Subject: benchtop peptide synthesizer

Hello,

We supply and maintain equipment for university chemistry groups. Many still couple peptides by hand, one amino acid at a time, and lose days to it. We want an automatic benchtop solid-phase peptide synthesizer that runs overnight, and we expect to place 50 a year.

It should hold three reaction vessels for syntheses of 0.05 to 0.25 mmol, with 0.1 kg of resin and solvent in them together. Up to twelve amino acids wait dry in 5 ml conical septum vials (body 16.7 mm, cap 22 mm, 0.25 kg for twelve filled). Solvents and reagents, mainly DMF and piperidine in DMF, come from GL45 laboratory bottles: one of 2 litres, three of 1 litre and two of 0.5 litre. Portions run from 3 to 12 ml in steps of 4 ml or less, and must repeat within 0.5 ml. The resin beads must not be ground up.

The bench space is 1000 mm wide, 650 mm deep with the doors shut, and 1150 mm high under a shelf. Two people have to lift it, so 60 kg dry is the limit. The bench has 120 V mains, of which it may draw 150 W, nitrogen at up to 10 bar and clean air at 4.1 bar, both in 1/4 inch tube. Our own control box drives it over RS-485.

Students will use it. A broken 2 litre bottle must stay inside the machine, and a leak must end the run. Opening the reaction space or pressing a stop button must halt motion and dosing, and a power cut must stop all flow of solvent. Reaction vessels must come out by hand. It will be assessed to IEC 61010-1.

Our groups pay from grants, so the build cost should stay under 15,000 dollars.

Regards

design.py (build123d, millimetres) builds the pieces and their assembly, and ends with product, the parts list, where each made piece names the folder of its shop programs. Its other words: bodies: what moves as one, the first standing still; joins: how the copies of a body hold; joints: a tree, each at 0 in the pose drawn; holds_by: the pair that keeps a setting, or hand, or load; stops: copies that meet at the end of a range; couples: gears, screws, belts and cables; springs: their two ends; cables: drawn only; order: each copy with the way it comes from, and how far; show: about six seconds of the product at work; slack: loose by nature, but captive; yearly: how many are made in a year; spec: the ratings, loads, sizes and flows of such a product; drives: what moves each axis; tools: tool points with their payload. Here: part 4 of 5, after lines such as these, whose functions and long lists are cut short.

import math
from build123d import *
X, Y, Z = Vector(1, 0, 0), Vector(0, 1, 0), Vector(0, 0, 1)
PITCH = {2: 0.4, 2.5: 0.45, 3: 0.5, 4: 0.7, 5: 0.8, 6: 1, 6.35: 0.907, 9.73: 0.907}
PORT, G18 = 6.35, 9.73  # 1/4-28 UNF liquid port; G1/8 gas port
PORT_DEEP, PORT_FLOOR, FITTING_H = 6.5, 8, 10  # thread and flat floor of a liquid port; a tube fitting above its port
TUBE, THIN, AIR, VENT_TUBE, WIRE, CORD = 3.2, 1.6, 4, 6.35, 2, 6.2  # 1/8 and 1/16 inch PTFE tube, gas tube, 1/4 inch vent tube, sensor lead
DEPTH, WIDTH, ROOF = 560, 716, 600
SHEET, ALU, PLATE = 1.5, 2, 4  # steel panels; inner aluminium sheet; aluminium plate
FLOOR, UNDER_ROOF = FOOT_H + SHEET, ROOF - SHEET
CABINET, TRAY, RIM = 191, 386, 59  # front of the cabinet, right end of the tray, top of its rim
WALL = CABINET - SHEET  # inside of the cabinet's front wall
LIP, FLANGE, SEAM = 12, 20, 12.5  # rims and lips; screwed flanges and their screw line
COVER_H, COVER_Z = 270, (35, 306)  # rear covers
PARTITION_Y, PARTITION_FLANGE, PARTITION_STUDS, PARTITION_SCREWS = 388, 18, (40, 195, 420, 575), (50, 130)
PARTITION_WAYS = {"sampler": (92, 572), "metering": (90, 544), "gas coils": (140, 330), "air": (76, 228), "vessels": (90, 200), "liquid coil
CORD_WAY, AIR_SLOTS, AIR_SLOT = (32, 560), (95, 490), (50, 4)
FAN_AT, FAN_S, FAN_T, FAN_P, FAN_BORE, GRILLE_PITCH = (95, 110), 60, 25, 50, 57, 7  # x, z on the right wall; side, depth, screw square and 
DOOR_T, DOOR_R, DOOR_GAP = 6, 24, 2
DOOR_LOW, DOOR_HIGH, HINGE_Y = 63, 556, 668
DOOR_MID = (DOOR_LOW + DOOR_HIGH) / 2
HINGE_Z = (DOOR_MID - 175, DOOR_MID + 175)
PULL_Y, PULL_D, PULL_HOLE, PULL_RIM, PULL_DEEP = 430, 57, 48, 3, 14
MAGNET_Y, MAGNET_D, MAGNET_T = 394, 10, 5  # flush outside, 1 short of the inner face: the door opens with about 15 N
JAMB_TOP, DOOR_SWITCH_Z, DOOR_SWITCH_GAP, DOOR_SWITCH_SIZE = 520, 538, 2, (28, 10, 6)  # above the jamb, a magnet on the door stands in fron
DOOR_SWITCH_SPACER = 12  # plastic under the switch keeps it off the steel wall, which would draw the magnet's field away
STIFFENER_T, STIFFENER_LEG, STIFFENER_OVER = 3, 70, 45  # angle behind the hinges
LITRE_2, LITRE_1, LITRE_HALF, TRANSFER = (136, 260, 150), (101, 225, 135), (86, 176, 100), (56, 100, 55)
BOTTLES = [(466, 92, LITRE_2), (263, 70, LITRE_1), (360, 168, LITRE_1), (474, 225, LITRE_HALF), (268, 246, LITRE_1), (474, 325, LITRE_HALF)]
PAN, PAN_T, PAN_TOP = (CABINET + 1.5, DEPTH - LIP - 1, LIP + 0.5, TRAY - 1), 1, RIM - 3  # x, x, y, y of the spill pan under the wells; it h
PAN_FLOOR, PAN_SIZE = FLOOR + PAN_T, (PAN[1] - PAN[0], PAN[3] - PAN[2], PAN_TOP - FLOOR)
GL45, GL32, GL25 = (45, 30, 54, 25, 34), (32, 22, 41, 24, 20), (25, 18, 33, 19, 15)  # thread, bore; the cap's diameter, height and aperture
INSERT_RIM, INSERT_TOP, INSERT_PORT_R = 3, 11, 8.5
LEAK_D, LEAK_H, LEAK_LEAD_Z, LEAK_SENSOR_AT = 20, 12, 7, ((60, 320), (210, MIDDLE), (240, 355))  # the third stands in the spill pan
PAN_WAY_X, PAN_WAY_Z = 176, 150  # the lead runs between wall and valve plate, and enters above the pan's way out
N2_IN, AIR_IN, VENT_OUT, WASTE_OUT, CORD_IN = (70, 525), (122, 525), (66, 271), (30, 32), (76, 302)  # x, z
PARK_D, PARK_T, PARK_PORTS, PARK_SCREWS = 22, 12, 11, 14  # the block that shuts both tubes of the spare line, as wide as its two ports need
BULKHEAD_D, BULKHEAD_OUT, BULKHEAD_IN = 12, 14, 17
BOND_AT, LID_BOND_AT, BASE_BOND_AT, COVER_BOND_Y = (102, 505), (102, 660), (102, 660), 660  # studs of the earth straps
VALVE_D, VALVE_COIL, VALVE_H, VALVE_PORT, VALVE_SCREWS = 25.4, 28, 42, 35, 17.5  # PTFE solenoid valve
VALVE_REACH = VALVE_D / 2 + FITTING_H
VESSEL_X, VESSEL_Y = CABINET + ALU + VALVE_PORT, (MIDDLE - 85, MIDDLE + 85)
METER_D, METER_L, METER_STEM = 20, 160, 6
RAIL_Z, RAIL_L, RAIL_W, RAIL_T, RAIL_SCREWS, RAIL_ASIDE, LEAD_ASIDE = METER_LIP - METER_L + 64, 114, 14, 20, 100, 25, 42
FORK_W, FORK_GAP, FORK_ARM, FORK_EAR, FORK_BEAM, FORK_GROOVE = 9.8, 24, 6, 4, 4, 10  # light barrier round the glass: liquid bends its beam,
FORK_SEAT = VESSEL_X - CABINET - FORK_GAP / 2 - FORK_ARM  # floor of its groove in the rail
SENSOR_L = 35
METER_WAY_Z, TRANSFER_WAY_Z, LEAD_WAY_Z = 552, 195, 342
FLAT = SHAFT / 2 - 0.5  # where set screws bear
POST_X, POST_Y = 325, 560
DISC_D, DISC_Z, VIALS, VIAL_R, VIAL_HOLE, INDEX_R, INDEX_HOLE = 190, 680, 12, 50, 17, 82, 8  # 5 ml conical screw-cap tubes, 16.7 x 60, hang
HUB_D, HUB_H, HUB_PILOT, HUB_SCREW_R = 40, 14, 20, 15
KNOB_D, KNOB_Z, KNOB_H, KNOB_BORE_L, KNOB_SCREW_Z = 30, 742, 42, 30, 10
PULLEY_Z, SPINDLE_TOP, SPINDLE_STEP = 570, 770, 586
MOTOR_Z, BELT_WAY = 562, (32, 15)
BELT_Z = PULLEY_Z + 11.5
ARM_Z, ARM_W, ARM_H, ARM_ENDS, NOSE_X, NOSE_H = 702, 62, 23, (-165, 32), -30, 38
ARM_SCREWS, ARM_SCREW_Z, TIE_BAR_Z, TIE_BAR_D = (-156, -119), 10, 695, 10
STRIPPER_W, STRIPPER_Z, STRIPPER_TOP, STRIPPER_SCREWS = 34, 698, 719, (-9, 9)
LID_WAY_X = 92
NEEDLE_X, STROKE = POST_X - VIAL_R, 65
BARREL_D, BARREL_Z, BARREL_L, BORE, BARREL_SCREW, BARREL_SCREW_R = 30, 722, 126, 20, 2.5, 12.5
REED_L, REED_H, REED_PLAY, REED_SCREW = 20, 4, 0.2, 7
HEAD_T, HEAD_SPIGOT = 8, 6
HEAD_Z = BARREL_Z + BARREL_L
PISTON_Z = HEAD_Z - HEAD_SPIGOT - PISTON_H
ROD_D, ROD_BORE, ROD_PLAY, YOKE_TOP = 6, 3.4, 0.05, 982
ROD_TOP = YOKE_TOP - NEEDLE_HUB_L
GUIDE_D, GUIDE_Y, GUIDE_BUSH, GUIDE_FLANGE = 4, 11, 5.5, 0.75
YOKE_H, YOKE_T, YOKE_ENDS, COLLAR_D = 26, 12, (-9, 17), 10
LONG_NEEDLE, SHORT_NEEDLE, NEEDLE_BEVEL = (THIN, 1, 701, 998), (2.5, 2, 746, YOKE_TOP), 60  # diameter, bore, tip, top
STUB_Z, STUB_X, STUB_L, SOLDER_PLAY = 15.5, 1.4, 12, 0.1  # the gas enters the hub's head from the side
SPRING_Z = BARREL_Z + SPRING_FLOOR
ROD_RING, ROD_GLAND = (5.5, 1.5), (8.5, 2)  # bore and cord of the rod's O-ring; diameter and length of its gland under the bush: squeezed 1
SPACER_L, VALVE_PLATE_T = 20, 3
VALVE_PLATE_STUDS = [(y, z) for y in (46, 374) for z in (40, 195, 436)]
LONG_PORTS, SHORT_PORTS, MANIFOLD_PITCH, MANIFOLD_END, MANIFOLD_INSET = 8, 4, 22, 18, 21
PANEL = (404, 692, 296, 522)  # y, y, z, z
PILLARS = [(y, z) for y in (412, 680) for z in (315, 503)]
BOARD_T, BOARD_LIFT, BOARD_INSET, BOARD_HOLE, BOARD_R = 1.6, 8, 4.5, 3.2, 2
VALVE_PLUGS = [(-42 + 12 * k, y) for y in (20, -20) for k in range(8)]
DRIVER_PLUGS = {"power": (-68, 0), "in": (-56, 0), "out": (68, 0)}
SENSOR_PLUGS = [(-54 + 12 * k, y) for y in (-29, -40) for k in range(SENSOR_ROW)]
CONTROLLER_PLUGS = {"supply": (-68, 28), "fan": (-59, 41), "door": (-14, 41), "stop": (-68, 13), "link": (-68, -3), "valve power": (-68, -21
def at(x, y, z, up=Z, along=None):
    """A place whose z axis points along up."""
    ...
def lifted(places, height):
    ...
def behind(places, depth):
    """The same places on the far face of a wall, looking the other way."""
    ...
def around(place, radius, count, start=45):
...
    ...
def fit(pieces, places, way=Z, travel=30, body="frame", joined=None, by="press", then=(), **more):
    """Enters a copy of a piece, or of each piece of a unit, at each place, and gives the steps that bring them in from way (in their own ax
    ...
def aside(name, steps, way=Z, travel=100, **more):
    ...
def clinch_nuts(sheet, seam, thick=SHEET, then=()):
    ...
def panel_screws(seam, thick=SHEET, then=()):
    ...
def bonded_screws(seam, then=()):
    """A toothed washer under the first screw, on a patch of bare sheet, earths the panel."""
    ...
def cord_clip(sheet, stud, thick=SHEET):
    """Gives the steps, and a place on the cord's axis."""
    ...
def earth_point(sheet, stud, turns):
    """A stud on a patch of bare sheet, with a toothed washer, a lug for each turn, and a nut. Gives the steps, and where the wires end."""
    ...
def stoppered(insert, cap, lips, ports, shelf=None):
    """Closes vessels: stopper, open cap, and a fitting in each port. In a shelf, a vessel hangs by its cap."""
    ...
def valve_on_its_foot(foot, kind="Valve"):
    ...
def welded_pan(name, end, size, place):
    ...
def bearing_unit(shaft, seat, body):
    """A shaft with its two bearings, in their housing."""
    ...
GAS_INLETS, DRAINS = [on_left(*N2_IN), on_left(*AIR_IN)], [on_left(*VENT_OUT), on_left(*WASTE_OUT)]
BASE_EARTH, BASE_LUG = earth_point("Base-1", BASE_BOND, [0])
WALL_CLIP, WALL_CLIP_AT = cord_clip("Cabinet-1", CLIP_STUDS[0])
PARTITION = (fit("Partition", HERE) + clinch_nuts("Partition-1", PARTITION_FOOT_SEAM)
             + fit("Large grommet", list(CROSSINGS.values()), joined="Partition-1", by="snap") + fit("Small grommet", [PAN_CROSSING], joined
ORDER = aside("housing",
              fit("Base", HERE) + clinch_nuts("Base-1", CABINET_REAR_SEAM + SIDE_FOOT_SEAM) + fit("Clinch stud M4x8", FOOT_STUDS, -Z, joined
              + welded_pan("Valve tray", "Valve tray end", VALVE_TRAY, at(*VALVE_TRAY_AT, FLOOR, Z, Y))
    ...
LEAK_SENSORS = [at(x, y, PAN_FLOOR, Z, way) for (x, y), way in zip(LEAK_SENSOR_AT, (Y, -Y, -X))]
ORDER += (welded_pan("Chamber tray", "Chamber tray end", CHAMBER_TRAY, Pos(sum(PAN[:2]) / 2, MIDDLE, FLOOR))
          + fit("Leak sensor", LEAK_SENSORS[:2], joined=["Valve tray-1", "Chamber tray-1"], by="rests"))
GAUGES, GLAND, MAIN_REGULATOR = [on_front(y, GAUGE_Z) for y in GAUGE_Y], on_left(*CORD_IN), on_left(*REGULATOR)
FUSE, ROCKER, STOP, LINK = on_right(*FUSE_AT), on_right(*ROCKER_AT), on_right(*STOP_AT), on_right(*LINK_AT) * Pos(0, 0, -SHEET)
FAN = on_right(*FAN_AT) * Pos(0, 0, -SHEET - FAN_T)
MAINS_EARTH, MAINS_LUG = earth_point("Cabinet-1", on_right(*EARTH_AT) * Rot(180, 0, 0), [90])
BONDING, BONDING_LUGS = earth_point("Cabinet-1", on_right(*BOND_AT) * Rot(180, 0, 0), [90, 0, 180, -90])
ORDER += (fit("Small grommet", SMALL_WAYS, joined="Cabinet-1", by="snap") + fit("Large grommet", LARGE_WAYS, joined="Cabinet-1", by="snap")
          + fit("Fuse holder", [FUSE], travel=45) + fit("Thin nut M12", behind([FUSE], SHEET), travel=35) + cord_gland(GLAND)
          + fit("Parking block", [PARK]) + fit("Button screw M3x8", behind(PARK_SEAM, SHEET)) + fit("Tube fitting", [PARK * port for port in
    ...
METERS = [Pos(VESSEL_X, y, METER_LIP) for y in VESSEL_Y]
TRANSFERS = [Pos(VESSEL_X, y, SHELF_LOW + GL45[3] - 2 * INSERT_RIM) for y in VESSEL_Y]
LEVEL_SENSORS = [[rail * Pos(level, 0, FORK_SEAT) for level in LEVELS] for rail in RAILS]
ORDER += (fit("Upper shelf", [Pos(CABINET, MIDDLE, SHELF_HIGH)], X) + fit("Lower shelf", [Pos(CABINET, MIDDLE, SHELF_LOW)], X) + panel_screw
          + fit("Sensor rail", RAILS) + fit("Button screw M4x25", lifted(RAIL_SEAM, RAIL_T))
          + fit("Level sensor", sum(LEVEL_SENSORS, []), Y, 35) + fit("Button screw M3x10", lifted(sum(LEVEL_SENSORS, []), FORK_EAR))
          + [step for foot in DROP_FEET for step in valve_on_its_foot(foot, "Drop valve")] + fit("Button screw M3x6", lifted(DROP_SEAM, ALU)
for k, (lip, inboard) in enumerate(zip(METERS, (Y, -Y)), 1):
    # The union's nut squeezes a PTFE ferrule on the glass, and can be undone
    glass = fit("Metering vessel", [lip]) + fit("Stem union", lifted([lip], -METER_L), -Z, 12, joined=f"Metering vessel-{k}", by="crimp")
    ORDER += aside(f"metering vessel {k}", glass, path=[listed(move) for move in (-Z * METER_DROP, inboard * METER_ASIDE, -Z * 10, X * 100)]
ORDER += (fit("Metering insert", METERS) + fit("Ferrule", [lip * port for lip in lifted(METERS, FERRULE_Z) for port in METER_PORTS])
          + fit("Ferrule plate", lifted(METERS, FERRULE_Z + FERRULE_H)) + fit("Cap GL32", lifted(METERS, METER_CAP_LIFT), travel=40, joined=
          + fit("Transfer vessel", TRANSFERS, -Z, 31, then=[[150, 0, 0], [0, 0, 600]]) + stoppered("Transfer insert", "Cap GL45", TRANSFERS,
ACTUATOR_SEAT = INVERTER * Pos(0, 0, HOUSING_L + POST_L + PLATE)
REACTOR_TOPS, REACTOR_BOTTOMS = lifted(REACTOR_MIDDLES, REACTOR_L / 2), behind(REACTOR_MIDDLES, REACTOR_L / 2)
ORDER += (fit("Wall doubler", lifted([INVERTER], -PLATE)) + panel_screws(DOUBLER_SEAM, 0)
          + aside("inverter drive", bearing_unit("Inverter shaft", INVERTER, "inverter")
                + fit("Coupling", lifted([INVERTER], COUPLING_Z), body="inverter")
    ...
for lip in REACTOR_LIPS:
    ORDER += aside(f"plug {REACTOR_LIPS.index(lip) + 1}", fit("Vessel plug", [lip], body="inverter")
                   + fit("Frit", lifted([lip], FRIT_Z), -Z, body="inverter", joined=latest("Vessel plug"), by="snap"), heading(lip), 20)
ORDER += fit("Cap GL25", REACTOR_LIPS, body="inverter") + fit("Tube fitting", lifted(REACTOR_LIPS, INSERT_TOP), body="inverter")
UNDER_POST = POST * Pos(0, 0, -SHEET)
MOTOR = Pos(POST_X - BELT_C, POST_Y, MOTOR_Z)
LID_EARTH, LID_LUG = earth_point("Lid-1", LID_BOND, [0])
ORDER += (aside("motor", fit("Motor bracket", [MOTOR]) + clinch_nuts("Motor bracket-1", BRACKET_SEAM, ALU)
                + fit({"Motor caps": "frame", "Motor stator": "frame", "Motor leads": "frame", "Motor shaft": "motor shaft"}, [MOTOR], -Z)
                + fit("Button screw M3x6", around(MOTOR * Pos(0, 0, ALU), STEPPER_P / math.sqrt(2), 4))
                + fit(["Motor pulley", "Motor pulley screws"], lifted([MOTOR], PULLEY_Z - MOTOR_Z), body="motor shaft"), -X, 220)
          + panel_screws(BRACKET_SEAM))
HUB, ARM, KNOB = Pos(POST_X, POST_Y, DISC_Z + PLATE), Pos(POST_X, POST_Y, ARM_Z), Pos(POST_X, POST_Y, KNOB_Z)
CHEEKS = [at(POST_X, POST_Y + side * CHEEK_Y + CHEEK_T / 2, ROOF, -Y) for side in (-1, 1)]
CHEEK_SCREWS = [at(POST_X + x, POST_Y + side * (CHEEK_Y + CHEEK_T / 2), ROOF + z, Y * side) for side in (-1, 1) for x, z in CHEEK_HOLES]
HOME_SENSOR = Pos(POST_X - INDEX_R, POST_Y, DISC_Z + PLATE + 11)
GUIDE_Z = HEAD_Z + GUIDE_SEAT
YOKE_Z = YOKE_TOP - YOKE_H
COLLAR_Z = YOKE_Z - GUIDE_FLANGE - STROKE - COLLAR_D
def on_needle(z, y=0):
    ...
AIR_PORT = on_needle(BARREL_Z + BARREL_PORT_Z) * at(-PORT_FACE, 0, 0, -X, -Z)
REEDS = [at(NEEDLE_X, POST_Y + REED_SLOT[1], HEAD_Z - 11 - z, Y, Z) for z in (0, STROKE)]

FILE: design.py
NEEDLES, NEEDLE_END = [on_needle(needle[2]) for needle in (LONG_NEEDLE, SHORT_NEEDLE)], on_needle(LONG_NEEDLE[3])

STUB = on_needle(ROD_TOP + STUB_Z) * at(0, 0, 0, -X)
PLUNGER = (fit("Piston rod", [on_needle(PISTON_Z)], body="needle") + fit("Piston", [on_needle(PISTON_Z)], -Z, body="needle", joined="Piston rod-1", by="solder")
           + fit("Piston seal", [on_needle(PISTON_Z + sum(PISTON_GROOVE[1:]) / 2)], travel=170, body="needle")
           + fit("Piston magnet", [on_needle(PISTON_Z + PISTON_TOP)], travel=170, body="needle", joined="Piston-1", by="glue"))
DOUBLE_NEEDLE = (fit("Needle hub", [on_needle(ROD_TOP)], body="needle") + fit("Long needle", NEEDLES[:1], -Z, body="needle", joined="Needle hub-1", by="solder")
                 + fit("Short needle", NEEDLES[1:], -Z, 290, body="needle", joined="Needle hub-1", by="solder") + fit("Gas stub", lifted([STUB], STUB_X), body="needle", joined="Needle hub-1", by="solder")
                 + fit("Needle elbow", [NEEDLE_END], body="needle", joined="Long needle-1", by="crimp")  # the nuts of elbow and union squeeze ferrules, and can be undone
                 + fit("Needle union", lifted([STUB], UNION_X), body="needle", joined="Gas stub-1", by="crimp"))
YOKE = fit("Yoke", [on_needle(YOKE_Z)], body="needle") + fit("Guide bush", behind([on_needle(YOKE_Z, GUIDE_Y)], 0), body="needle", joined="Yoke-1")
HEAD = (fit("Cylinder head", [on_needle(HEAD_Z)]) + fit("Head seal", [on_needle(HEAD_Z + sum(HEAD_GROOVE[1:]) / 2)], -Z)
        + fit("Rod seal", [on_needle(HEAD_Z + GLAND_FLOOR + ROD_RING[1] / 2)]) + fit("Rod bush", [on_needle(HEAD_Z + HEAD_T)], joined="Cylinder head-1")
        + fit("Guide rod", [on_needle(GUIDE_Z, GUIDE_Y)], joined="Cylinder head-1", by="glue"))
CYLINDER = (fit("Barrel", [on_needle(BARREL_Z)]) + fit("Cylinder switch", REEDS[1:], X, 100) + fit("Cylinder switch", REEDS[:1], X) + fit("Set screw M2x3", [reed * Pos(REED_SCREW, 0, 3) for reed in REEDS])
            + aside("plunger", PLUNGER, -Z, 280) + aside("cylinder head", HEAD, travel=150)
            + fit("Cap screw M2.5x16", around(on_needle(HEAD_Z + HEAD_T), BARREL_SCREW_R, 4)) + fit("Return spring", [on_needle(SPRING_Z)], -Z, 135))
SAMPLER = (fit("Arm", [ARM]) + fit("Spindle bush", lifted([ARM], NOSE_H), joined="Arm-1") + fit("Needle guide", [on_needle(BARREL_Z)], joined="Arm-1")
           + aside("needle cylinder", CYLINDER, travel=40) + fit("Cap screw M2.5x20", behind(around(on_needle(ARM_Z + BARREL_SINK), BARREL_SCREW_R, 4), 0))
           + fit("Depth collar", [on_needle(COLLAR_Z, GUIDE_Y)], travel=110) + fit("Set screw M3x3", [on_needle(COLLAR_Z + COLLAR_D / 2, GUIDE_Y) * at(0, (GUIDE_D - ROD_PLAY) / 2 + 3, 0, Y)])
           + aside("yoke", YOKE, travel=35) + aside("double needle", DOUBLE_NEEDLE, travel=300) + fit("Set screw M3x6", lifted([on_needle(YOKE_Z) * p for p in YOKE_SCREWS], -ROD_PLAY / 2), body="needle")
           + fit("Air barb", [AIR_PORT])
           + fit("Photo sensor", [HOME_SENSOR], travel=40) + fit("Thin nut M6", [ARM * Pos(-INDEX_R, 0, ARM_H)])
           + fit("Stripper", [on_needle(STRIPPER_Z)], -Z) + fit("Button screw M3x8", lifted([ARM * p for p in ARM_SIDE_HOLES[3]], SHEET)))
SWITCH_SEAT = at(DEPTH - DOOR_T - DOOR_SWITCH_SIZE[2] - DOOR_SWITCH_GAP - DOOR_SWITCH_SIZE[1] / 2, TRAY + SHEET, DOOR_SWITCH_Z, Y, Z)
DOOR_SWITCH = SWITCH_SEAT * Pos(0, 0, DOOR_SWITCH_SPACER)
SWITCH_MAGNET = at(DEPTH - DOOR_T, DOOR_SWITCH.position.Y + DOOR_SWITCH_SIZE[2] / 2, DOOR_SWITCH_Z, -X, Z)
HOOD = (fit("Hood", HERE) + clinch_nuts("Hood-1", HOOD_FOOT_SEAM)
        + fit("Switch spacer", [SWITCH_SEAT], joined="Hood-1", by="glue") + fit("Door switch", [DOOR_SWITCH], joined="Switch spacer-1", by="glue")
        + aside("post", bearing_unit("Spindle", POST, "carousel"))
        + fit("Drive plate", [UNDER_POST], -Z, 40) + fit("Cheek", CHEEKS, Y) + fit("Cap screw M4x16", behind([UNDER_POST * p for p in SAMPLER_FEET], PLATE))
        + fit(["Spindle pulley", "Spindle pulley screws"], [Pos(POST_X, POST_Y, PULLEY_Z)], -Z, body="carousel"))
OUT_OF_THE_DOOR = [[120, 0, 0], [0, -80, 0], [300, 0, 0]]
ORDER += (aside("hood", HOOD, travel=600) + panel_screws(HOOD_FOOT_SEAM) + bonded_screws(HOOD_REAR_SEAM, [[120, 0, 0], [300, 40, 0]])
          + fit("Belt", lifted([MOTOR], BELT_Z - MOTOR_Z), in_place="threaded")  # the motor is slid forward for it and back to tension it, while its screws lie open from above
          + aside("lid", fit("Lid", HERE) + fit("Large grommet", [LID_WAY], joined="Lid-1", by="snap") + LID_EARTH, path=[[0, 0, LIP], [-220, 0, 0]]) + panel_screws(LID_TOP_SEAM + LID_REAR_SEAM)
          + fit("Belt guard", lifted([UNDER_POST], -PLATE), -Z, 30, then=[[400, 0, 0]]) + fit("Button screw M3x5", behind([UNDER_POST * p for p in GUARD_SCREWS], PLATE + ALU), travel=40, then=[[400, 0, 0]])
          + aside("chamber front", fit("Chamber front", HERE) + clinch_nuts("Chamber front-1", ROOF_SEAM)
                  + aside("stiffener", fit("Hinge stiffener", HERE) + clinch_nuts("Hinge stiffener-1", FRAME_HINGE_SEAM + STIFFENER_SEAM, SHEET + STIFFENER_T), -X) + panel_screws(STIFFENER_SEAM, 0), Y, 350)
          + panel_screws(ROOF_SEAM) + panel_screws(SIDE_FOOT_SEAM, then=[[0, -25, 10], [45, 0, 0], [0, -55, 0], [400, 0, 0]]) + bonded_screws(SIDE_REAR_SEAM, OUT_OF_THE_DOOR)
          + aside("carousel", fit("Carousel disc", lifted([HUB], -PLATE), body="carousel") + fit("Carousel hub", [HUB], body="carousel")
                  + fit("Cap screw M3x12", around(HUB * Pos(0, 0, HUB_H - HUB_SINK), HUB_SCREW_R, 3, 60), body="carousel"))
          + fit("Set screw M4x12", [HUB * at(FLAT + 12, 0, HUB_H / 2, X)], body="carousel")
          + fit("Tie bar", [at(POST_X + ARM_SCREWS[0], POST_Y - ARM_W / 2, TIE_BAR_Z, Y)], -X) + aside("sampler", SAMPLER) + fit("Button screw M4x16", CHEEK_SCREWS)
          + fit("Hand knob", [KNOB], travel=35, body="carousel") + fit("Set screw M4x8", [KNOB * at(FLAT + 8, 0, KNOB_SCREW_Z, X)], body="carousel"))

# ---- valve plate
SAMPLER_VALVES = (8, 22)  # their common ports take the needles' tubes
VALVES = dict(enumerate(GAS_VALVES + DROP_VALVES + LIQUID_VALVES, 1))
LOW_ENDS, VENT_ENDS, HIGH_ENDS, OUTLET_ENDS = ([place * end for end in manifold_ends(ports)] for place, ports in MANIFOLDS.values())  # left, right
LOW_TAPS, VENT_TAPS, HIGH_TAPS, OUTLET_TAPS = ([place * port for port in manifold_ports(ports)] for place, ports in MANIFOLDS.values())
ORDER += (fit("Plate spacer", lifted(STUDS[:len(VALVE_PLATE_STUDS)], SHEET))
          + aside("valve plate", fit("Valve plate", HERE) + [step for name, (place, _) in MANIFOLDS.items() for step in fit(name, [place])] + fit("Button screw M4x12", behind(MANIFOLD_SEAM, VALVE_PLATE_T))
                  + fit("Tube fitting", LOW_TAPS + HIGH_TAPS[3:] + OUTLET_TAPS[::3]) + fit("Flow restrictor", HIGH_TAPS[:3]) + fit("Vent check valve", VENT_TAPS + OUTLET_TAPS[1:3])
                  + fit("Push-in fitting", LOW_ENDS + HIGH_ENDS[:1]) + fit("Relief valve", HIGH_ENDS[1:]) + fit("Vent plug", VENT_ENDS[:1]) + fit("Vent fitting", VENT_ENDS[1:] + OUTLET_ENDS)
                  + [step for n, valve in VALVES.items() if valve not in DROP_VALVES for step in valve_on_its_foot(valve * Pos(0, 0, -ALU), "Sampler valve" if n in SAMPLER_VALVES else "Valve")]
                  + fit("Button screw M3x5", lifted(VALVE_SEAM, ALU)) + fit("Vial regulator", [LOW_REGULATOR], travel=60) + fit("Air valves", [ISLAND], travel=60)
                  + fit("Button screw M3x8", behind(UNIT_SEAM, VALVE_PLATE_T)), path=[[-20, 0, 0], [0, 0, 10], [-220, 0, 0]])
          + panel_screws([on_valve_plate(*p) for p in VALVE_PLATE_STUDS], 0)
          + fit({"Regulator body": "frame", "Regulator knob": "regulator knob"}, [MAIN_REGULATOR], travel=70) + fit("Button screw M4x12", lifted(REGULATOR_SEAM, REGULATOR_T)))

# ---- electrics
CONTROLLER_BOARD, DRIVER_BOARDS = CONTROLLER_SEAT * Pos(0, 0, BOARD_LIFT), lifted(DRIVER_SEATS, BOARD_LIFT)
SUPPLY_SEAM = [SUPPLY * Pos(x, y, 0) for x, y in PSU_HOLES]
PANEL_CLIP, PANEL_CLIP_AT = cord_clip("Electrics panel-1", CLIP_STUDS[1], ALU)
ORDER += (fit("Pillar", lifted(STUDS[len(VALVE_PLATE_STUDS):], SHEET))
          + aside("electrics", fit("Electrics panel", HERE) + fit("Board standoff", lifted(BOARD_SEAM, -ALU), -Z, joined="Electrics panel-1") + PANEL_CLIP
                  + fit(["Power supply", "Terminal cover"], [SUPPLY]) + fit("Washer M3", behind(SUPPLY_SEAM, ALU)) + fit("Button screw M3x4", behind(SUPPLY_SEAM, ALU + 0.5))
                  + fit("Controller board", [CONTROLLER_BOARD]) + fit("Valve driver board", DRIVER_BOARDS) + fit("Button screw M3x6", lifted(BOARD_SEAM, BOARD_LIFT + BOARD_T)), -X)
          + panel_screws([on_panel(*p) for p in PILLARS], 0))
COVER_LUGS = []
for k, (z, turns) in enumerate(zip(COVER_Z, ([0], [0, 180])), 1):
    cover = fit("Rear cover", [Pos(0, 0, z)])
    earth, lugs = earth_point(f"Rear cover-{k}", Pos(0, 0, z) * COVER_BOND, turns)
    ORDER += aside(f"rear cover {k}", cover + earth, -X)
    COVER_LUGS += lugs
ORDER += panel_screws(COVER_SEAM)

# ---- door
DOOR, HINGES = at(DEPTH, HINGE_Y, DOOR_MID, X), [at(DEPTH, HINGE_Y, z, X) for z in HINGE_Z]
ORDER += (aside("door", fit("Door", [DOOR], body="door") + fit("Door pull", [at(DEPTH, PULL_Y, DOOR_MID, X)], body="door", joined="Door-1", by="glue")
                  + fit("Door magnet", [at(DEPTH - MAGNET_T, MAGNET_Y, DOOR_MID, X)], body="door", joined="Door-1", by="glue")
                  + fit("Switch magnet", [SWITCH_MAGNET], body="door", joined="Door-1", by="glue")
                  + fit({"Hinge fixed leaf": "frame", "Hinge pin": "frame", "Hinge moving leaf": "door"}, HINGES)
                  + fit("Countersunk screw M4x18", lifted(DOOR_HINGE_SEAM, HINGE_T), body="door")
                  + fit("Washer M4", behind(DOOR_HINGE_SEAM, DOOR_T), body="door") + fit("Lock nut M4", behind(DOOR_HINGE_SEAM, DOOR_T + WASHER_T), body="door"), X)
          + fit("Countersunk screw M4x12", lifted(FRAME_HINGE_SEAM, HINGE_T)))

# ---- tray
BOTTLE_LIPS = [Pos(x, y, PAN_FLOOR + size[1]) * Rot(0, 0, 90) for x, y, size in BOTTLES]
BOTTLE_NAMES = {LITRE_2: "Bottle 2 l", LITRE_1: "Bottle 1 l", LITRE_HALF: "Bottle 500 ml"}
ORDER += welded_pan("Spill pan", "Pan end", PAN_SIZE, Pos(sum(PAN[:2]) / 2, sum(PAN[2:]) / 2, FLOOR)) + fit("Well plate", HERE, travel=60, joined="Spill pan-1", by="rests") + fit("Leak sensor", LEAK_SENSORS[2:], travel=60, joined="Spill pan-1", by="rests")
for k, (lip, (_, _, size)) in enumerate(zip(BOTTLE_LIPS, BOTTLES)):
    ORDER += aside(f"bottle {k + 1}", fit(BOTTLE_NAMES[size], [lip], joined="Spill pan-1", by="rests") + stoppered("Bottle insert", "Clear cap GL45" if k == 1 else "Cap GL45", [lip], insert_ports(2)), travel=60)


# ================================================================ tubes and leads
CABLES = []  # gas and liquid tubes are listed with the leads
NATURAL, BLUE, ORANGE, AQUA, BLACK, GREY = "#e4e6ea plastic", "#3f6fd0 plastic", "#c98a55 plastic", "#8fd0d8 plastic", "black rubber", "grey plastic"
BEND_RADII, TWIST = 3.2, 32  # bend of a tube or lead, in diameters; pitch of the twisted bottle lines


def cornered(d, *corners):
    """Points and directions along straight runs whose corners are rounded."""
    corners = [Vector(c) for c in corners]
    corners = [c for k, c in enumerate(corners) if k == 0 or (c - corners[k - 1]).length > 0.01]
    ways = [(b - a).normalized() for a, b in zip(corners, corners[1:])]
    points = [(corners[0], ways[0])]
    for corner, before, after in zip(corners[1:], ways, ways[1:]):
        cut = BEND_RADII * d * math.tan(math.radians(before.get_angle(after)) / 2)
        if cut > 0.01:
            points += [(corner - before * cut, before), (corner + after * cut, after)]
    return points + [(corners[-1], ways[-1])]


def draped(start, *points, end, step=25):
    """Points and directions along a hanging curve, which leaves along start and arrives along end."""
    curve = Edge.make_spline([Vector(p) for p in points], [Vector(start), Vector(end)], scale=False)
    count = max(2, round(curve.length / step))
    return [(curve @ (k / count), curve % (k / count)) for k in range(count + 1)]


def cable(d, finish, *runs, moving=None):
    """moving: the body that carries the first points."""
    points = [p for run in runs for p in run]
    points = [p for k, p in enumerate(points) if k == 0 or (p[0] - points[k - 1][0]).length > 0.5]
    body, count = moving or ("frame", 0)
    CABLES.append({"d": d, "finish": finish, "through": [[body if k < count else "frame", listed(p), listed(way)] for k, (p, way) in enumerate(points)]})


def reverse(run):
    return [(p, -way) for p, way in run[::-1]]


def beside(run, across, along_y):
    """A run that lies parallel to one in an x-z plane."""
    return [(p + way.cross(Y) * across + Y * along_y, way) for p, way in run]


def twisted(run, side):
    """One of two tubes that are twisted round a run; they start and end side by side in y."""
    normal, normals = Y, []
    for _, way in run:
        normal = (normal - way * normal.dot(way)).normalized()
        normals.append(normal)
    turns = round((len(run) - 1) / 4) + normal.get_signed_angle(Y, run[-1][1]) / 360
    radius, points = side * (TUBE / 2 + 0.1), []
    for k, ((p, way), normal) in enumerate(zip(run, normals)):
        out = normal.rotate(Axis((0, 0, 0), way), 360 * turns * k / (len(run) - 1))
        points.append((p + out * radius, (way + way.cross(out) * (radius * 2 * math.pi / TWIST)).normalized()))
    return points


def to_lane(port, lane, d):
    """Corners from a port (a place that looks out of it) to a plane x = lane in the cabinet."""
    stub = point(port, z=(BEND_RADII + 0.1) * d) if abs(heading(port).X) < 0.5 else port.position
    return [port.position, stub, Vector(lane, stub.Y, stub.Z)]


def across(a, b, lane, d=TUBE, via=()):
    """From port to port inside the cabinet; via holds (y, z) in the lane."""
    return cornered(d, *to_lane(a, lane, d), *[(lane, *p) for p in via], *to_lane(b, lane, d)[::-1])


def inward(way, y=0, z=0):
    """The cabinet's side of a grommet in the front wall."""
    return at(WALL - 2, way.position.Y + y, way.position.Z + z, -X)


def mouths(valve):
    """Normally open, normally closed and common port."""
    return [valve * at(k * VALVE_REACH, 0, VALVE_PORT, X * k) for k in (1, -1)] + [valve * Pos(0, 0, VALVE_H + FITTING_H)]


def crossing(name, k, pitch=TUBE + 0.1, run=18):
    """Corners before and behind the partition, for the k-th line in one of its grommets."""
    middle = point(CROSSINGS[name], *(BUNDLE[k] * pitch))
    return [middle - Y * run, middle + Y * run]


def from_the_wet_bay(port, way, d=TUBE):
    """Corners from a port to the far side of the partition."""
    return [*to_lane(port, way[0].X, d), *way]


LANES = [102 - 4 * k for k in range(7)]
BUNDLE = [Vector()] + [place.position for radius, start in ((1, 0), (math.sqrt(3), 30), (2, 0)) for place in around(Location(), radius, 6, start)]  # lines that lie side by side, in pitches
NO, NC, COMMON = ({n: mouths(valve)[k] for n, valve in VALVES.items()} for k in range(3))


# ---- nitrogen, vent and air. Only unbroken tube passes the dry bay.
# Nitrogen: inlet with a 0.6 mm restrictor, side regulator at 1 bar, short manifold (transfer vessels, purge, relief valve), preset regulator at 0.3 bar, long manifold (bottles, vial).
# If the side regulator fails open on 10 bar, the restrictor passes 32 l/min; the relief valve blows off 40 l/min at 1.35 bar, under the 1.4 bar of the valves and the 1.5 bar of the glass.
# Purge and both transfer vessels take their nitrogen through 0.1 mm restrictors, at 0.16 l/min each. Bubbling swells 17 ml of resin and solvent to 17.8 ml in a vessel of 27.7 ml.
# A dose of 14 ml goes over in about 15 s and ends at 0.26 bar or less; the puff that follows it, 1.2 l/min at most, lifts the column to 22.8 ml.
# Each gas valve vents through a check valve of its own, so that every bottle keeps its nitrogen and none breathes another's vapour; a bottle's blow-down raises the vent galleries by 4 mbar.
INLET_ENDS, DRAIN_ENDS = behind(GAS_INLETS, BULKHEAD_IN), behind(DRAINS, BULKHEAD_IN)
MAIN = {name: MAIN_REGULATOR * Pos(*p, -REGULATOR_IN) * Rot(180, 0, 0) for name, p in REGULATOR_PORTS.items()}
LOW, AIR_VALVES = ({name: unit * Pos(*p, UNIT_H) for name, p in ports.items()} for unit, ports in ((LOW_REGULATOR, LOW_PORTS), (ISLAND, ISLAND_PORTS)))
LOW_GAS, HIGH_GAS, VENT, OUTLET = (lifted(ends, PUSH_IN_H) for ends in (LOW_ENDS, HIGH_ENDS, VENT_ENDS, OUTLET_ENDS))
(PURGE_TAP, *TRANSFER_TAPS), REGULATOR_TAP = lifted(HIGH_TAPS[:3], CHECK_H), HIGH_TAPS[3] * Pos(0, 0, FITTING_H)
METER_VENTS, GAUGE_STEMS = lifted(OUTLET_TAPS[::3], FITTING_H), behind(GAUGES, GAUGE_STEM)


def loop(a, b, reach_a, reach_b, d=AIR, via=()):
    """Leaves both ports along their axes."""
    return cornered(d, a.position, point(a, z=reach_a), *via, point(b, z=reach_b), b.position)


def lay_gas_tubes():
    for run in (loop(INLET_ENDS[0], MAIN["in"], 60, 25), loop(MAIN["gauge"], GAUGE_STEMS[0], 16, 100), loop(MAIN["out"], HIGH_GAS[0], 30, 20, via=[(70, 82, 340), (110, 33, 288)]),
                across(LOW["out"], LOW_GAS[1], LANES[3], AIR), across(LOW_GAS[0], GAUGE_STEMS[1], LANES[6], AIR)):
        cable(AIR, NATURAL, run)
    cable(TUBE, NATURAL, across(REGULATOR_TAP, LOW["in"], LANES[0]))
    for run in (across(VENT[1], OUTLET[1], LANES[0], VENT_TUBE), loop(OUTLET[0], DRAIN_ENDS[0], 24, 26, VENT_TUBE, via=[(VENT_OUT[0], 29, 176)])):
        cable(VENT_TUBE, NATURAL, run)
    cable(AIR, AQUA, across(INLET_ENDS[1], AIR_VALVES["supply"], LANES[2], AIR))
    for k, (name, port) in enumerate(zip(("upright", "inverted"), ACTUATOR_PORTS)):
        port, way = ACTUATOR_SEAT * at(*port, Y), crossing("air", 1 + 3 * k, AIR / 2 + 0.1, 21)
        end = point(port, z=28 + 6 * k)
        cable(AIR, AQUA, cornered(AIR, *from_the_wet_bay(AIR_VALVES[name], way, AIR), (way[1].X, end.Y, way[1].Z), end, port.position))
    for n, (supply, vent) in enumerate(zip(lifted(LOW_TAPS, FITTING_H) + TRANSFER_TAPS, lifted(VENT_TAPS + OUTLET_TAPS[1:3], CHECK_H)), 1):
        for port, tap in ((NC[n], supply), (NO[n], vent)):
            cable(TUBE, NATURAL, across(port, tap, LANES[2]))  # a free loop, whose nuts are reached from the rear


# ---- valves. Unpowered, bottles, transfer vessels and vial are vented, and the reaction vessels are shut at both ends.
# 1 to 7 put nitrogen on a bottle, 8 on the vial, 9 and 10 on a transfer vessel. The metering vessels are always vented: 11 and 12 let a dose fall out of them, at 1 ml/s.
# 13 picks a transfer vessel, 14 and 26 let purge gas in after it, 15 turns the line to the long needle, and 23 bubbles from below.
# 16 to 18 open a reaction vessel's feed end, and 19 to 21 its drain end: it is filled inverted, so that its gas leaves upward, and drained upright.
# 22 lets the vial's liquid into the first metering vessel, or with 24 and 25 to waste.
def lay_valve_tubes():
    for k, (a, b) in enumerate([(COMMON[13], NO[14]), (NC[26], NC[14]), (COMMON[14], COMMON[15]), (NC[15], NO[22]), (NO[15], COMMON[16]), (NO[16], COMMON[17]), (NO[17], COMMON[18]), (NO[18], NO[21]),
                                (COMMON[21], NO[20]), (COMMON[20], NO[19]), (COMMON[19], COMMON[23]), (NO[23], NO[24]), (NO[26], NC[23]), (NC[22], COMMON[25]), (NC[25], NC[24]),
                                (COMMON[24], DRAIN_ENDS[1]), (PURGE_TAP, COMMON[26])]):
        cable(TUBE, NATURAL, across(a, b, LANES[k % 7]))


# ---- metering, transfer and reaction vessels
def to_meter(port, vessel, hole, tip=DRIP_TIP):
    """From a port in the wet bay, over the electrics and through the wall, down into a metering vessel."""
    mouth, way = METER_PORTS[hole].position, crossing("metering", 6 * vessel + hole)
    y, z = VESSEL_Y[vessel] + 0.8 * mouth.Y, METER_WAY_Z + 0.8 * mouth.X
    *start, wet, dry = from_the_wet_bay(port, way)
    end = METERS[vessel].position + mouth
    return cornered(TUBE, *start, (wet.X, min(start[-1].Y + 40, wet.Y), wet.Z), dry, (dry.X, y, z), (end.X, y, z), end + Z * 16, end - Z * (INSERT_SPIGOT + tip))


def lay_vessel_tubes():
    cable(TUBE, NATURAL, to_meter(NO[25], 0, 4))
    for k, (meter, transfer, grommet) in enumerate(zip(METERS, TRANSFERS, TRANSFER_WAYS)):
        cable(TUBE, NATURAL, to_meter(METER_VENTS[k], k, 5, tip=0))
        cable(TUBE, NATURAL, loop(meter * at(0, 0, -METER_L, -Z), NO[11 + k], 30, 23, TUBE))
        drop, gas, dip = (transfer * port for port in insert_ports(3))
        cable(TUBE, NATURAL, loop(NC[11 + k], drop * Pos(0, 0, -INSERT_TOP - INSERT_SPIGOT), 12, 36, TUBE))
        to_the_point = [point(transfer, z=4 - TRANSFER[1]), point(transfer, z=20 - TRANSFER[1])]
        for j, (port, start, side, valve) in enumerate(((gas, [point(gas, z=-INSERT_TOP - INSERT_SPIGOT)], 1, COMMON[9 + k]), (dip, [*to_the_point, point(dip, z=-30)], -1, (NO, NC)[k][13]))):
            wall, way = inward(grommet, side * 1.7), crossing("vessels", 2 * k + j)
            bend = (port.position.X, port.position.Y, TRANSFER_WAY_Z)
            cable(TUBE, NATURAL, cornered(TUBE, *start, bend, point(wall, z=-12), *to_lane(wall, way[0].X, TUBE)[1:], *from_the_wet_bay(valve, way)[::-1]))
    for hole in (3, 4):
        spare = METERS[1] * METER_PORTS[hole]
        cable(TUBE, NATURAL, cornered(TUBE, point(spare, z=-INSERT_SPIGOT), point(spare, z=18)))  # blanking rods
    for end, (lips, grommet, first) in enumerate(((REACTOR_TOPS, LOOP_WAYS[0], 16), (REACTOR_BOTTOMS, LOOP_WAYS[1], 19))):
        for k, lip in enumerate(lips):
            wall, way, mouth = inward(grommet, z=4 * (k - 1)), crossing("vessels", 4 + 3 * end + k), lip * Pos(0, 0, INSERT_TOP + FITTING_H)
            arch = [(mouth.position, heading(mouth)), (point(mouth, -28, -8, 22 + 5 * k), heading(mouth, Vector(-1, -0.3, -0.1)).normalized())]
            run = cornered(TUBE, point(wall, z=-20), *to_lane(wall, way[0].X, TUBE)[1:], (way[1].X, wall.position.Y, way[1].Z), *from_the_wet_bay(NC[first + k], way)[::-1])
            cable(TUBE, NATURAL, arch, run, moving=("inverter", 2))


# ---- bottle lines: a natural gas tube and a blue liquid tube, twisted together
# At 0.3 bar DMF flows at 0.19 ml/s. After the level sensor has switched, 0.06 ml follows from a full bottle and 0.38 ml from an empty one of 2 l, against 3 ml between levels; the rest runs back.
BOTTLE_LINES = [[(232, 38, 468), (275, 20, 464), (326, 2, 478), (380, -12, 501), (438, -22, 517), (474, -15, 504), (490, 0, 466), (490, 40, 404), (474, 80, 352)],
                [(228, 92, 462), (252, 85, 420), (260, 75, 350)],
                [(235, 146, 460), (258, 158, 400), (285, 170, 345), (335, 170, 322)],
                [(235, 192, 458), (258, 190, 390), (286, 195, 325), (360, 205, 296), (440, 218, 274)],
                [(281, 230, 488), (373, 225, 504), (415, 250, 490), (436, 300, 445), (408, 312, 400), (337, 285, 360), (285, 256, 330)],
                [(232, 285, 460), (258, 274, 400), (282, 292, 335), (355, 338, 305), (435, 342, 280)],
                [(240, 341, 473), (270, 341, 448), (254, 341, 425)]]

def lay_bottle_lines():
    for k, (way, points) in enumerate(zip(LINE_WAYS, BOTTLE_LINES)):
        parked = k == len(BOTTLES)
        over = point(PARK, z=PARK_T + FITTING_H + 20) if parked else point(BOTTLE_LIPS[k], z=44)
        line = draped(X, point(way, z=8), *points, over, end=-X if parked else -Z, step=TWIST / 4)
        for side, finish in ((1, NATURAL), (-1, BLUE)):
            inside = across(inward(way, side * 1.7), COMMON[k + 1], LANES[k]) if side > 0 else to_meter(inward(way, side * 1.7), k // 4, k % 4)
            if parked:
                tail = [(point(PARK, side * PARK_PORTS / 2, 0, PARK_T + z), -X) for z in (FITTING_H, -PORT_FLOOR)]
            else:
                tail = [(point(BOTTLE_LIPS[k], side * INSERT_PORT_R, 0, z), -Z) for z in (INSERT_TOP + FITTING_H, -INSERT_SPIGOT if side > 0 else 10 - BOTTLES[k][2][1])]
            cable(TUBE, finish, reverse(inside), twisted(line, side), tail)


# ---- from the cabinet up to the sampler
NOTCH_X, NOTCH_Z = POST_X + ARM_ENDS[0] + 18, ARM_Z + 9
RISER = (draped(Z, point(LID_WAY, z=-12), (LID_WAY_X, POST_Y, 625), (97, POST_Y, 673), (116, POST_Y, 704), (150, POST_Y, NOTCH_Z), end=X)
         + cornered(6, (150, POST_Y, NOTCH_Z), (NOTCH_X, POST_Y, NOTCH_Z), (NOTCH_X, POST_Y, NOTCH_Z + 20)))
TIES, TUBE_BUNDLE = [(183, 545, 803), (208, 544, 860), (246, 550, 920)], 4.5
TIE_WAYS = [Vector(0.25, -0.08, 1).normalized(), Vector(0.5, 0.05, 0.85).normalized(), Vector(0.4, 0.08, 0.9).normalized()]
AIR_RISER = beside(RISER, 3, 0)


def up_the_cabinet(port, riser, d, rise):
    """rise: above the middle of the partition's grommet."""
    foot, way = riser[0][0], CROSSINGS["sampler"].position + Z * rise
    return cornered(d, *to_lane(port, foot.X, d), (foot.X, way.Y - 25, way.Z), (foot.X, foot.Y, way.Z), foot)


def lay_sampler_tubes():
    top, barb = AIR_RISER[-1][0], point(AIR_PORT, BARB_L - 5, 0, ELBOW_H)
    cable(AIR, AQUA, up_the_cabinet(AIR_VALVES["needle"], AIR_RISER, AIR, -2), AIR_RISER, cornered(AIR, top, top + Z * 14, (barb.X, barb.Y, top.Z + 14), barb))
    for k, (mouth, port, finish) in enumerate(((point(NEEDLE_END, -ELBOW_L, 0, ELBOW_Z), COMMON[22], ORANGE), (point(STUB, z=UNION_X + UNION_L), COMMON[8], NATURAL))):
        riser, aside_by = beside(RISER, -1 - 2.2 * k, -4.5 + k), Y * THIN * (k - 0.5)
        head = [(mouth + X * 5, -X), (mouth, -X), (Vector(NEEDLE_X - 31, mouth.Y - 4 + 2 * k, mouth.Z - 14), -Z)]
        ties = [(Vector(tie) + aside_by, -way) for tie, way in zip(TIES, TIE_WAYS)][::-1]
        cable(THIN, finish, head, ties, reverse(riser), reverse(up_the_cabinet(port, riser, THIN, 3 * k)), moving=("needle", 4))
    for tie, way, body in zip(TIES, TIE_WAYS, ("frame", "frame", "needle")):
        cable(TUBE_BUNDLE, BLACK, cornered(THIN, Vector(tie) - way * 2, Vector(tie) + way * 2), moving=(body, 2))  # tape round the two tubes


# ---- leads to the boards
def plug(board, place):
    return board * Pos(*place, BOARD_T)


LOOM_X, LOOM_Y, BEHIND_WALL, COIL_WIRE = 22, PANEL[0] - 5, WALL - 45, 1.3
OUTPUTS = [plug(board, place) for board in DRIVER_BOARDS for place in VALVE_PLUGS]
INPUTS = [plug(CONTROLLER_BOARD, place) for place in SENSOR_PLUGS]
CONTROLLER_SOCKETS = {name: plug(CONTROLLER_BOARD, place) for name, place in CONTROLLER_PLUGS.items()}
DRIVER_SOCKETS = [{name: plug(board, place) for name, place in DRIVER_PLUGS.items()} for board in DRIVER_BOARDS]
OVER_ARM = ARM_Z + ARM_H + 16
SAMPLER_LEADS = [[point(HOME_SENSOR, z=SENSOR_L), (HOME_SENSOR.position.X, POST_Y, OVER_ARM)],
                 [point(REEDS[0], -REED_L / 2, 0, 2), point(REEDS[0], -30, 0, 2), point(REEDS[0], -45, 0, 8), (NEEDLE_X, POST_Y + 19, OVER_ARM + 2)],
                 [point(REEDS[1], -REED_L / 2, 0, 2.8), point(REEDS[1], -11.5, 0, 2.8), point(REEDS[1], -19, 0, 6), (NEEDLE_X - 3, POST_Y + 18, OVER_ARM - 6), (NEEDLE_X - 25, POST_Y + 16, OVER_ARM - 8), (NOTCH_X + 30, POST_Y + 8, OVER_ARM)]]
MOTOR_LEAD = point(MOTOR, 0, -STEPPER_S / 2 - 12, 0.6 * STEPPER_REAR - STEPPER_L)


def to_plug(d, finish, socket, *corners, loom=0):
    """A lead that comes to the loom's plane behind the boards, and from there into its plug."""
    x, last = LOOM_X + 2.2 * (loom % 4), Vector(corners[-1])
    cable(d, finish, cornered(d, *corners, (x, last.Y, last.Z), (x, socket.position.Y, socket.position.Z), socket.position))


def to_coil(socket, *corners, loom=0):
    """The red and the black lead of a valve's coil."""
    for side, finish in ((-1, "red plastic"), (1, BLACK)):
        to_plug(COIL_WIRE, finish, socket * Pos(side * 1.25, 0, 0), *[Vector(corner) + Vector(0.5, 0.4, 0.4) * side for corner in corners], loom=loom)


def to_dry_bay(socket, name, k, *corners):
    """A coil's leads, from the valve plate through a grommet in the partition."""
    wet, dry = crossing(name, k, 2.9, LOOM_Y - PARTITION_Y - SHEET)
    wet, last = wet - Y * 6, Vector(corners[-1])
    to_coil(socket, *corners, (last.X, wet.Y, last.Z), wet, dry, loom=k)


def from_the_chamber(grommet, k=0, pitch=2.3, x=CABINET + FORK_SEAT + FORK_EAR / 2):
    """Corners before the wall, behind it and at the loom, for the k-th lead in a grommet."""
    way = point(grommet, *(BUNDLE[k] * pitch))
    return [Vector(x, way.Y, way.Z), Vector(BEHIND_WALL, way.Y, way.Z), Vector(BEHIND_WALL, LOOM_Y, way.Z)]


def lay_leads():
    outputs, counts = iter(OUTPUTS), dict.fromkeys(PARTITION_WAYS, 0)
    for name, valves, side in (("gas coils", GAS_VALVES[:LONG_PORTS], 1), ("gas coils", GAS_VALVES[LONG_PORTS:], 1), ("liquid coils", LIQUID_VALVES[:7], 1), ("liquid coils", LIQUID_VALVES[7:], -1)):
        for k, valve in enumerate(valves):
            layer, row = 4 + 3 * (k // 3), VALVE_D / 2 + 8 + 1.6 * (k % 3)
            to_dry_bay(next(outputs), name, counts[name], point(valve, side * VALVE_D / 2, 0, layer), point(valve, side * row, 0, layer))
            counts[name] += 1
    for k, (x, y) in enumerate(ISLAND_COILS):
        to_dry_bay(next(outputs), "gas coils", counts["gas coils"] + k, point(ISLAND, x, y, 30))
    for k, (valve, grommet) in enumerate(zip(DROP_VALVES, (LEFT_WAY, RIGHT_WAYS[0]))):
        way = from_the_chamber(grommet)
        coil = point(valve, 0, VALVE_D / 2 * (1 - 2 * k), way[0].X - valve.position.X)
        to_coil(next(outputs), coil, (coil.X, way[0].Y, coil.Z), *way, loom=k)
    for j, (left, right) in enumerate(zip(*LEVEL_SENSORS)):
        end, way = point(left, 0, FORK_END, FORK_EAR / 2), from_the_chamber(LEFT_WAY, j + 1)
        to_plug(WIRE, BLACK, INPUTS[j], end, (end.X, way[0].Y, end.Z), *way, loom=j)
        end, way = point(right, 0, FORK_END, FORK_EAR / 2), from_the_chamber(RIGHT_WAYS[right.position.Z > RAIL_Z], 1 + 2 * (j % 3))
        to_plug(WIRE, BLACK, INPUTS[6 + j], end, end + Y * 5, *way, loom=j)
    for k, (x, y, z) in enumerate(ACTUATOR_SWITCHES):
        end, socket = point(ACTUATOR_SEAT, x, y - 11, z - 1.5), INPUTS[12 + k].position
        cable(WIRE, BLACK, cornered(WIRE, end, end - Y * 10, (end.X, socket.Y, socket.Z), socket))
    for k, (start, offset) in enumerate(zip(SAMPLER_LEADS, ((-3, 0), (-3.2, 3.5), (-1, 4.5)))):
        riser, socket = beside(RISER, *offset), INPUTS[14 + k].position
        top, foot, z = riser[-1][0], riser[0][0], 545 - 3 * k
        cable(WIRE, NATURAL, cornered(WIRE, *start, (top.X, top.Y, OVER_ARM), top), reverse(riser), cornered(WIRE, foot, (foot.X, foot.Y, z), (LOOM_X + 2.2 * k, foot.Y, z), (LOOM_X + 2.2 * k, socket.Y, socket.Z), socket))
    in_the_bay, in_the_chamber, in_the_pan = (point(sensor, LEAK_D / 2 + 4, 0, LEAK_LEAD_Z) for sensor in LEAK_SENSORS)
    wet, dry = crossing("liquid coils", counts["liquid coils"], 2.9, LOOM_Y - PARTITION_Y - SHEET)
    to_plug(WIRE, GREY, INPUTS[17], in_the_bay, (in_the_bay.X, wet.Y - 20, in_the_bay.Z), (in_the_bay.X, wet.Y - 20, wet.Z), wet - Y * 20, dry, loom=2)
    way = from_the_chamber(LEAK_WAY, x=CABINET + 7)
    to_plug(WIRE, GREY, INPUTS[18], in_the_chamber, in_the_chamber - Y * 20, (way[0].X, way[0].Y, in_the_chamber.Z), *way, loom=3)
    up = in_the_pan - X * 8
    to_plug(WIRE, GREY, INPUTS[19], in_the_pan, up, (up.X, up.Y, PAN_WAY_Z), (PAN_WAY_X, up.Y, PAN_WAY_Z), (PAN_WAY_X, LOOM_Y, PAN_WAY_Z))
    to_plug(AIR, BLACK, CONTROLLER_SOCKETS["motor"], MOTOR_LEAD, MOTOR_LEAD - Y * 25, (110, MOTOR_LEAD.Y - 25, PANEL[3] + 12))
    to_plug(AIR, GREY, CONTROLLER_SOCKETS["link"], point(LINK, z=-GX_BACK - GX_CUP), point(LINK, z=-30), (LOOM_X, WIDTH - 45, 300))
    for a, b in ((CONTROLLER_SOCKETS["valve power"], DRIVER_SOCKETS[1]["power"]), (DRIVER_SOCKETS[1]["power"], DRIVER_SOCKETS[0]["power"])):
        cable(AIR, "red plastic", loop(a, b, 24, 24))
    for a, b in ((CONTROLLER_SOCKETS["valve bus"], DRIVER_SOCKETS[1]["in"]), (DRIVER_SOCKETS[1]["out"], DRIVER_SOCKETS[0]["in"])):
        cable(AIR, GREY, loop(a, b, 19, 19))


# ---- stop button, 24 V and mains
CORE, STOP_WIRE, DOOR_LEAD = 2.4, 1.5, 3
STOP_TERMINALS = {(side, end): STOP * at(side * ESTOP_BLOCK_W / 2, end * (ESTOP_BLOCK_L / 2 - 6), 8 - ESTOP_DEEP, Y * end) for side in (-1, 1) for end in (-1, 1)}
LIVE, NEUTRAL, GROUND, MINUS, _, PLUS, _ = (SUPPLY * at(PSU_L / 2 - 5.5, 3 - PSU_W / 2 + (k + 0.5) * PSU_PITCH, PSU_H - 11.7, X) for k in range(PSU_ENDS))
FUSE_TABS = [FUSE * at(x, 0, -FUSE_BACK, -Z) for x in (-3.5, 3.5)]
SWITCH_TABS = [ROCKER * at(x, y, -ROCKER_DEPTH - ROCKER_TAB_L, -Z) for x, y in ROCKER_TABS]
CORD_BEND = PANEL_CLIP_AT + Y * 15
CORD_END = at(*CORD_BEND, Y + Z) * Pos(0, 0, 26)  # the sheath ends clear of the panel's edge
GREEN = "#3f9a3a plastic"


def lay_supply_wires():
    start, way = point(DOOR_SWITCH, -DOOR_SWITCH_SIZE[0] / 2, 0, 3), from_the_chamber(LEFT_WAY, 9, 2.8)
    on_wall = start - Y * DOOR_SWITCH_SPACER - Z * 36
    to_plug(DOOR_LEAD, GREY, CONTROLLER_SOCKETS["door"], start, start - Z * 12, on_wall, (on_wall.X, on_wall.Y, way[0].Z), (way[0].X, on_wall.Y, way[0].Z), *way, loom=2)
    for k, ((side, end), terminal) in enumerate(STOP_TERMINALS.items()):
        socket = CONTROLLER_SOCKETS["stop"] * Pos(0, side * 3.75 + end * 1.25, 0)
        to_plug(STOP_WIRE, ORANGE, socket, terminal.position, point(terminal, z=10 + 2 * side), point(terminal, z=10 + 2 * side) - Y * 12, loom=k)
    for k, (terminal, finish) in enumerate(((PLUS, "red plastic"), (MINUS, BLACK))):
        to_plug(CORE, finish, CONTROLLER_SOCKETS["supply"] * Pos(0, 2.5 - 5 * k, 0), terminal.position, point(terminal, z=32 - 5 * k), loom=k)
    for k, finish in enumerate(("red plastic", BLACK)):
        start = point(FAN, FAN_WIRE * (k - 0.5), -FAN_S / 2, FAN_WIRE / 2)
        to_plug(FAN_WIRE, finish, CONTROLLER_SOCKETS["fan"] * Pos(2.5 * k - 1.25, 0, 0), start, start + Z * 20, loom=k)
    cable(CORE, BLACK, loop(CORD_END, FUSE_TABS[0], 12, 20, CORE))
    cable(CORE, BLACK, loop(FUSE_TABS[1], SWITCH_TABS[0], 14, 26, CORE))
    cable(CORE, BLACK, loop(SWITCH_TABS[2], LIVE, 50, 80, CORE))
    cable(CORE, "white plastic", loop(CORD_END, SWITCH_TABS[1], 10, 45, CORE))
    cable(CORE, "white plastic", loop(SWITCH_TABS[3], NEUTRAL, 60, 70, CORE))
    cable(CORE, GREEN, loop(CORD_END, MAINS_LUG[0], 15, 18, CORE, via=[(102, WIDTH - 60, 584)]))
    cable(CORE, GREEN, loop(BONDING_LUGS[0], GROUND, 16, 74, CORE, via=[(102, WIDTH - 70, 540)]))
    cable(CORE, GREEN, loop(BONDING_LUGS[1], LID_LUG[0], 16, 16, CORE, via=[(130, WIDTH - 60, 520), (130, WIDTH - 90, 560), (130, WIDTH - 29, 580)]))
    cable(CORE, GREEN, loop(BONDING_LUGS[2], COVER_LUGS[1], 16, 20, CORE, via=[(70, WIDTH - 12, 535), (16, WIDTH - 45, 540), (16, COVER_BOND_Y, 500)]))
    cable(CORE, GREEN, loop(BONDING_LUGS[3], BASE_LUG[0], 16, 27, CORE, via=[(140, WIDTH - 16, 450), (140, WIDTH - 16, 60)]))
    cable(CORE, GREEN, loop(COVER_LUGS[2], COVER_LUGS[0], 20, 20, CORE, via=[(16, COVER_BOND_Y + 25, 360), (16, COVER_BOND_Y + 25, 280), (60, COVER_BOND_Y, 240)]))


# ---- mains cord: out through the gland, and tied in a hank
HANK, CORD_BUNDLE = Vector(35, -40, 275), 20
STRANDS = [HANK + Vector(0, 6.5).rotate(Axis.Z, angle) for angle in (-60, 60, 0, 120, 180, -120)] + [HANK]
HANK_LOOPS = [(-116, 68, 85), (40, 82, 50), (-101, 88, 30), (83, 80, 90), (-92, 98, 80), (102, 50, 90)]  # direction in x-z, reach, turn out of the wall
MAINS_PLUG = Location(Plane((65, -40, 163), z_dir=(-0.3, 0, 1)))


def hank_loop(k):
    direction, reach, turn = HANK_LOOPS[k]
    out = Vector(math.cos(math.radians(direction)), 0, math.sin(math.radians(direction)))
    side = Y.cross(out).rotate(Axis((0, 0, 0), out), turn)
    side *= math.copysign(1, side.dot(STRANDS[k] - STRANDS[k + 1]))
    centre = HANK + out * (reach - 20)
    return [(STRANDS[k], Z * math.copysign(1, out.Z)), (centre + side * 20, out), (centre + out * 20, -side), (centre - side * 20, -out)]


def lay_mains_cord():
    tail = [(point(MAINS_PLUG, 0, -PLUG_OFF, PLUG_BODY + PLUG_RELIEF + 40), -heading(MAINS_PLUG)), (STRANDS[-1], -Z)][::-1]
    to_hank = [(Vector(64, -52, 320), Vector(-0.9, -0.1, 0.3).normalized()), (Vector(42, -50, 303), Vector(-0.3, 0.1, -1).normalized())]
    (x, y, _), (way_x, way_z) = WALL_CLIP_AT, CORD_WAY
    inside = cornered(CORD, point(GLAND, z=GLAND_H), (CORD_IN[0], 32, CORD_IN[1]), (x, y, CORD_IN[1] + 35), (x, y, way_z), (way_x, y + 60, way_z), point(CORD_CROSSING, z=40), CORD_BEND - Y * 80, CORD_BEND, CORD_END.position)
    cable(CORD, BLACK, reverse(tail), reverse([p for k in range(len(HANK_LOOPS)) for p in hank_loop(k)]), reverse(to_hank), inside, moving=("mains plug", 1))


lay_gas_tubes()
lay_valve_tubes()
lay_vessel_tubes()
lay_bottle_lines()
lay_sampler_tubes()
lay_leads()
lay_supply_wires()
lay_mains_cord()
ORDER += fit(["Mains plug", "Mains plug pins"], [MAINS_PLUG], -Z, body="mains plug") + fit("Cord tie", [Location(HANK)], in_place="tied")


# ================================================================ parts list
WHITE, STEEL, STAINLESS, ALUMINIUM, BLACK_PLASTIC, GLASS = "#e9e9ee paint", "zinc steel", "stainless steel", "aluminium", "black plastic", "clear"
MID_BLUE, POST_BLUE, DARK_BLUE, CAP_BLUE, PTFE_WHITE, ANODISED_BLACK = "#1e5aa3 anodised aluminium", "#1c4f8a anodised aluminium", "#263971 anodised aluminium", "#103c9b plastic", "white plastic", "#1b1b1d anodised aluminium"
MADE = {
    ("steel DC01", WHITE): ["Base", "Cabinet", "Lid", "Rear cover", "Hood", "Chamber front", "Well plate", "Upper shelf", "Lower shelf", "Hinge stiffener"],
    ("aluminium 5052-H32", ALUMINIUM): ["Partition", "Valve plate", "Valve foot", "Wall doubler", "Electrics panel", "Motor bracket", "Drive plate", "Belt guard", "Actuator plate", "Carousel disc"],
    ("acrylic", "#8a97b0 clear"): ["Door"],
    ("stainless steel 304", STAINLESS): ["Stripper", "Spill pan", "Pan end", "Ferrule plate", "Chamber tray", "Chamber tray end", "Valve tray", "Valve tray end"],
    ("stainless steel 303", STAINLESS): ["Spindle", "Inverter shaft", "Guide rod"],
    ("stainless steel 316", STAINLESS): ["Piston rod", "Needle hub", "Long needle", "Short needle", "Gas stub"],
    ("spring steel", "spring steel"): ["Return spring"],
    ("brass C360", "brass"): ["Piston"],
    ("aluminium 6061-T6", ALUMINIUM): ["Bearing spacer", "Carousel hub", "Pillar", "Tie bar", "Nitrogen manifold", "Short nitrogen manifold", "Wiper retainer"],
    ("aluminium 6061-T6", POST_BLUE): ["Bearing housing", "Barrel", "Cylinder head"],
    ("aluminium 6061-T6", MID_BLUE): ["Arm"],
    ("aluminium 6061-T6", DARK_BLUE): ["Cheek"],
    ("aluminium 6061-T6", ANODISED_BLACK): ["Door pull", "Depth collar", "Yoke"],
    ("acetal (POM)", BLACK_PLASTIC): ["Hand knob", "Sensor rail"],
    ("acetal (POM)", PTFE_WHITE): ["Vessel holder", "Needle guide"],
    ("PTFE", PTFE_WHITE): ["Wiper", "Bottle insert", "Transfer insert", "Metering insert", "Vessel plug"],
    ("PP", PTFE_WHITE): ["Vent manifold", "Short vent manifold"],
    ("PP", BLACK_PLASTIC): ["Parking block"],
    ("FR4", "green plastic"): ["Controller board", "Valve driver board"],
}
PIECES = {name: {"folder": name.lower().replace(" ", "_"), "material": material, "finish": finish} for (material, finish), names in MADE.items() for name in names}
STANDARD = {"Button screw": "ISO7380", "Cap screw": "ISO4762", "Countersunk screw": "ISO10642", "Set screw": "ISO4026", "Nut": "ISO4032", "Lock nut": "ISO10511", "Washer": "ISO7089"}
PIECES |= {name: {"bought": f"{STANDARD[kind]} {size}", "finish": STAINLESS} for name in PLACES for kind, _, size in [name.rpartition(" ")] if kind in STANDARD}


def male(d, start, end, pitch=None):
    start, end = (p if isinstance(p, (tuple, Vector)) else (0, 0, p) for p in (start, end))
    return {"male": True, "d": d, "pitch": pitch or PITCH[d], "from": listed(start), "to": listed(end)}


def female(*sizes):
    return male(*sizes) | {"male": False}


def bought(name, material, finish, grams, *threads, **more):
    return {"bought": name, "material": material, "finish": finish, "grams": grams, **({"threads": list(threads)} if threads else {}), **more}


def unit(name, parts):
    return {piece: bought(name, *facts) for piece, facts in parts.items()}


def base_threads(span):
    return [female(3, p.position, point(p, z=6)) for p in pair(Location(), span)]


def neck_threads(neck):
    return female(neck[0], 2 * INSERT_RIM - neck[3], INSERT_RIM, 4)


COIL_THREADS, HEAD_THREAD = [*base_threads(VALVE_SCREWS), female(VALVE_NECK, VALVE_COIL - 6, VALVE_COIL, 1)], male(VALVE_NECK, VALVE_COIL - 5, VALVE_COIL, 1)
BOTTLE_THREAD, UNION_THREAD, PORT_THREAD = male(GL45[0], -20, 0, 4), male(BULKHEAD_D, 0, -BULKHEAD_IN, 1), male(PORT, FITTING_GAP, -FITTING_THREAD)
PIECES |= {
    "Clinch nut M4": {"bought": "CLINCH M4"}, "Clinch nut M3": {"bought": "CLINCH M3"}, "Clinch stud M4": {"bought": "STUD M4x10"}, "Clinch stud M4x8": {"bought": "STUD M4x8"}, "Board standoff": {"bought": "STANDOFF M3x10"},
    "Thin nut M12": {"bought": "ISO4035 M12x1"}, "Thin nut M10": {"bought": "ISO4035 M10x1"}, "Thin nut M6": {"bought": "ISO4035 M6"},
    "Bearing inner ring": {"bought": "BEARING 6001"}, "Bearing outer ring": {"bought": "BEARING 6001"},
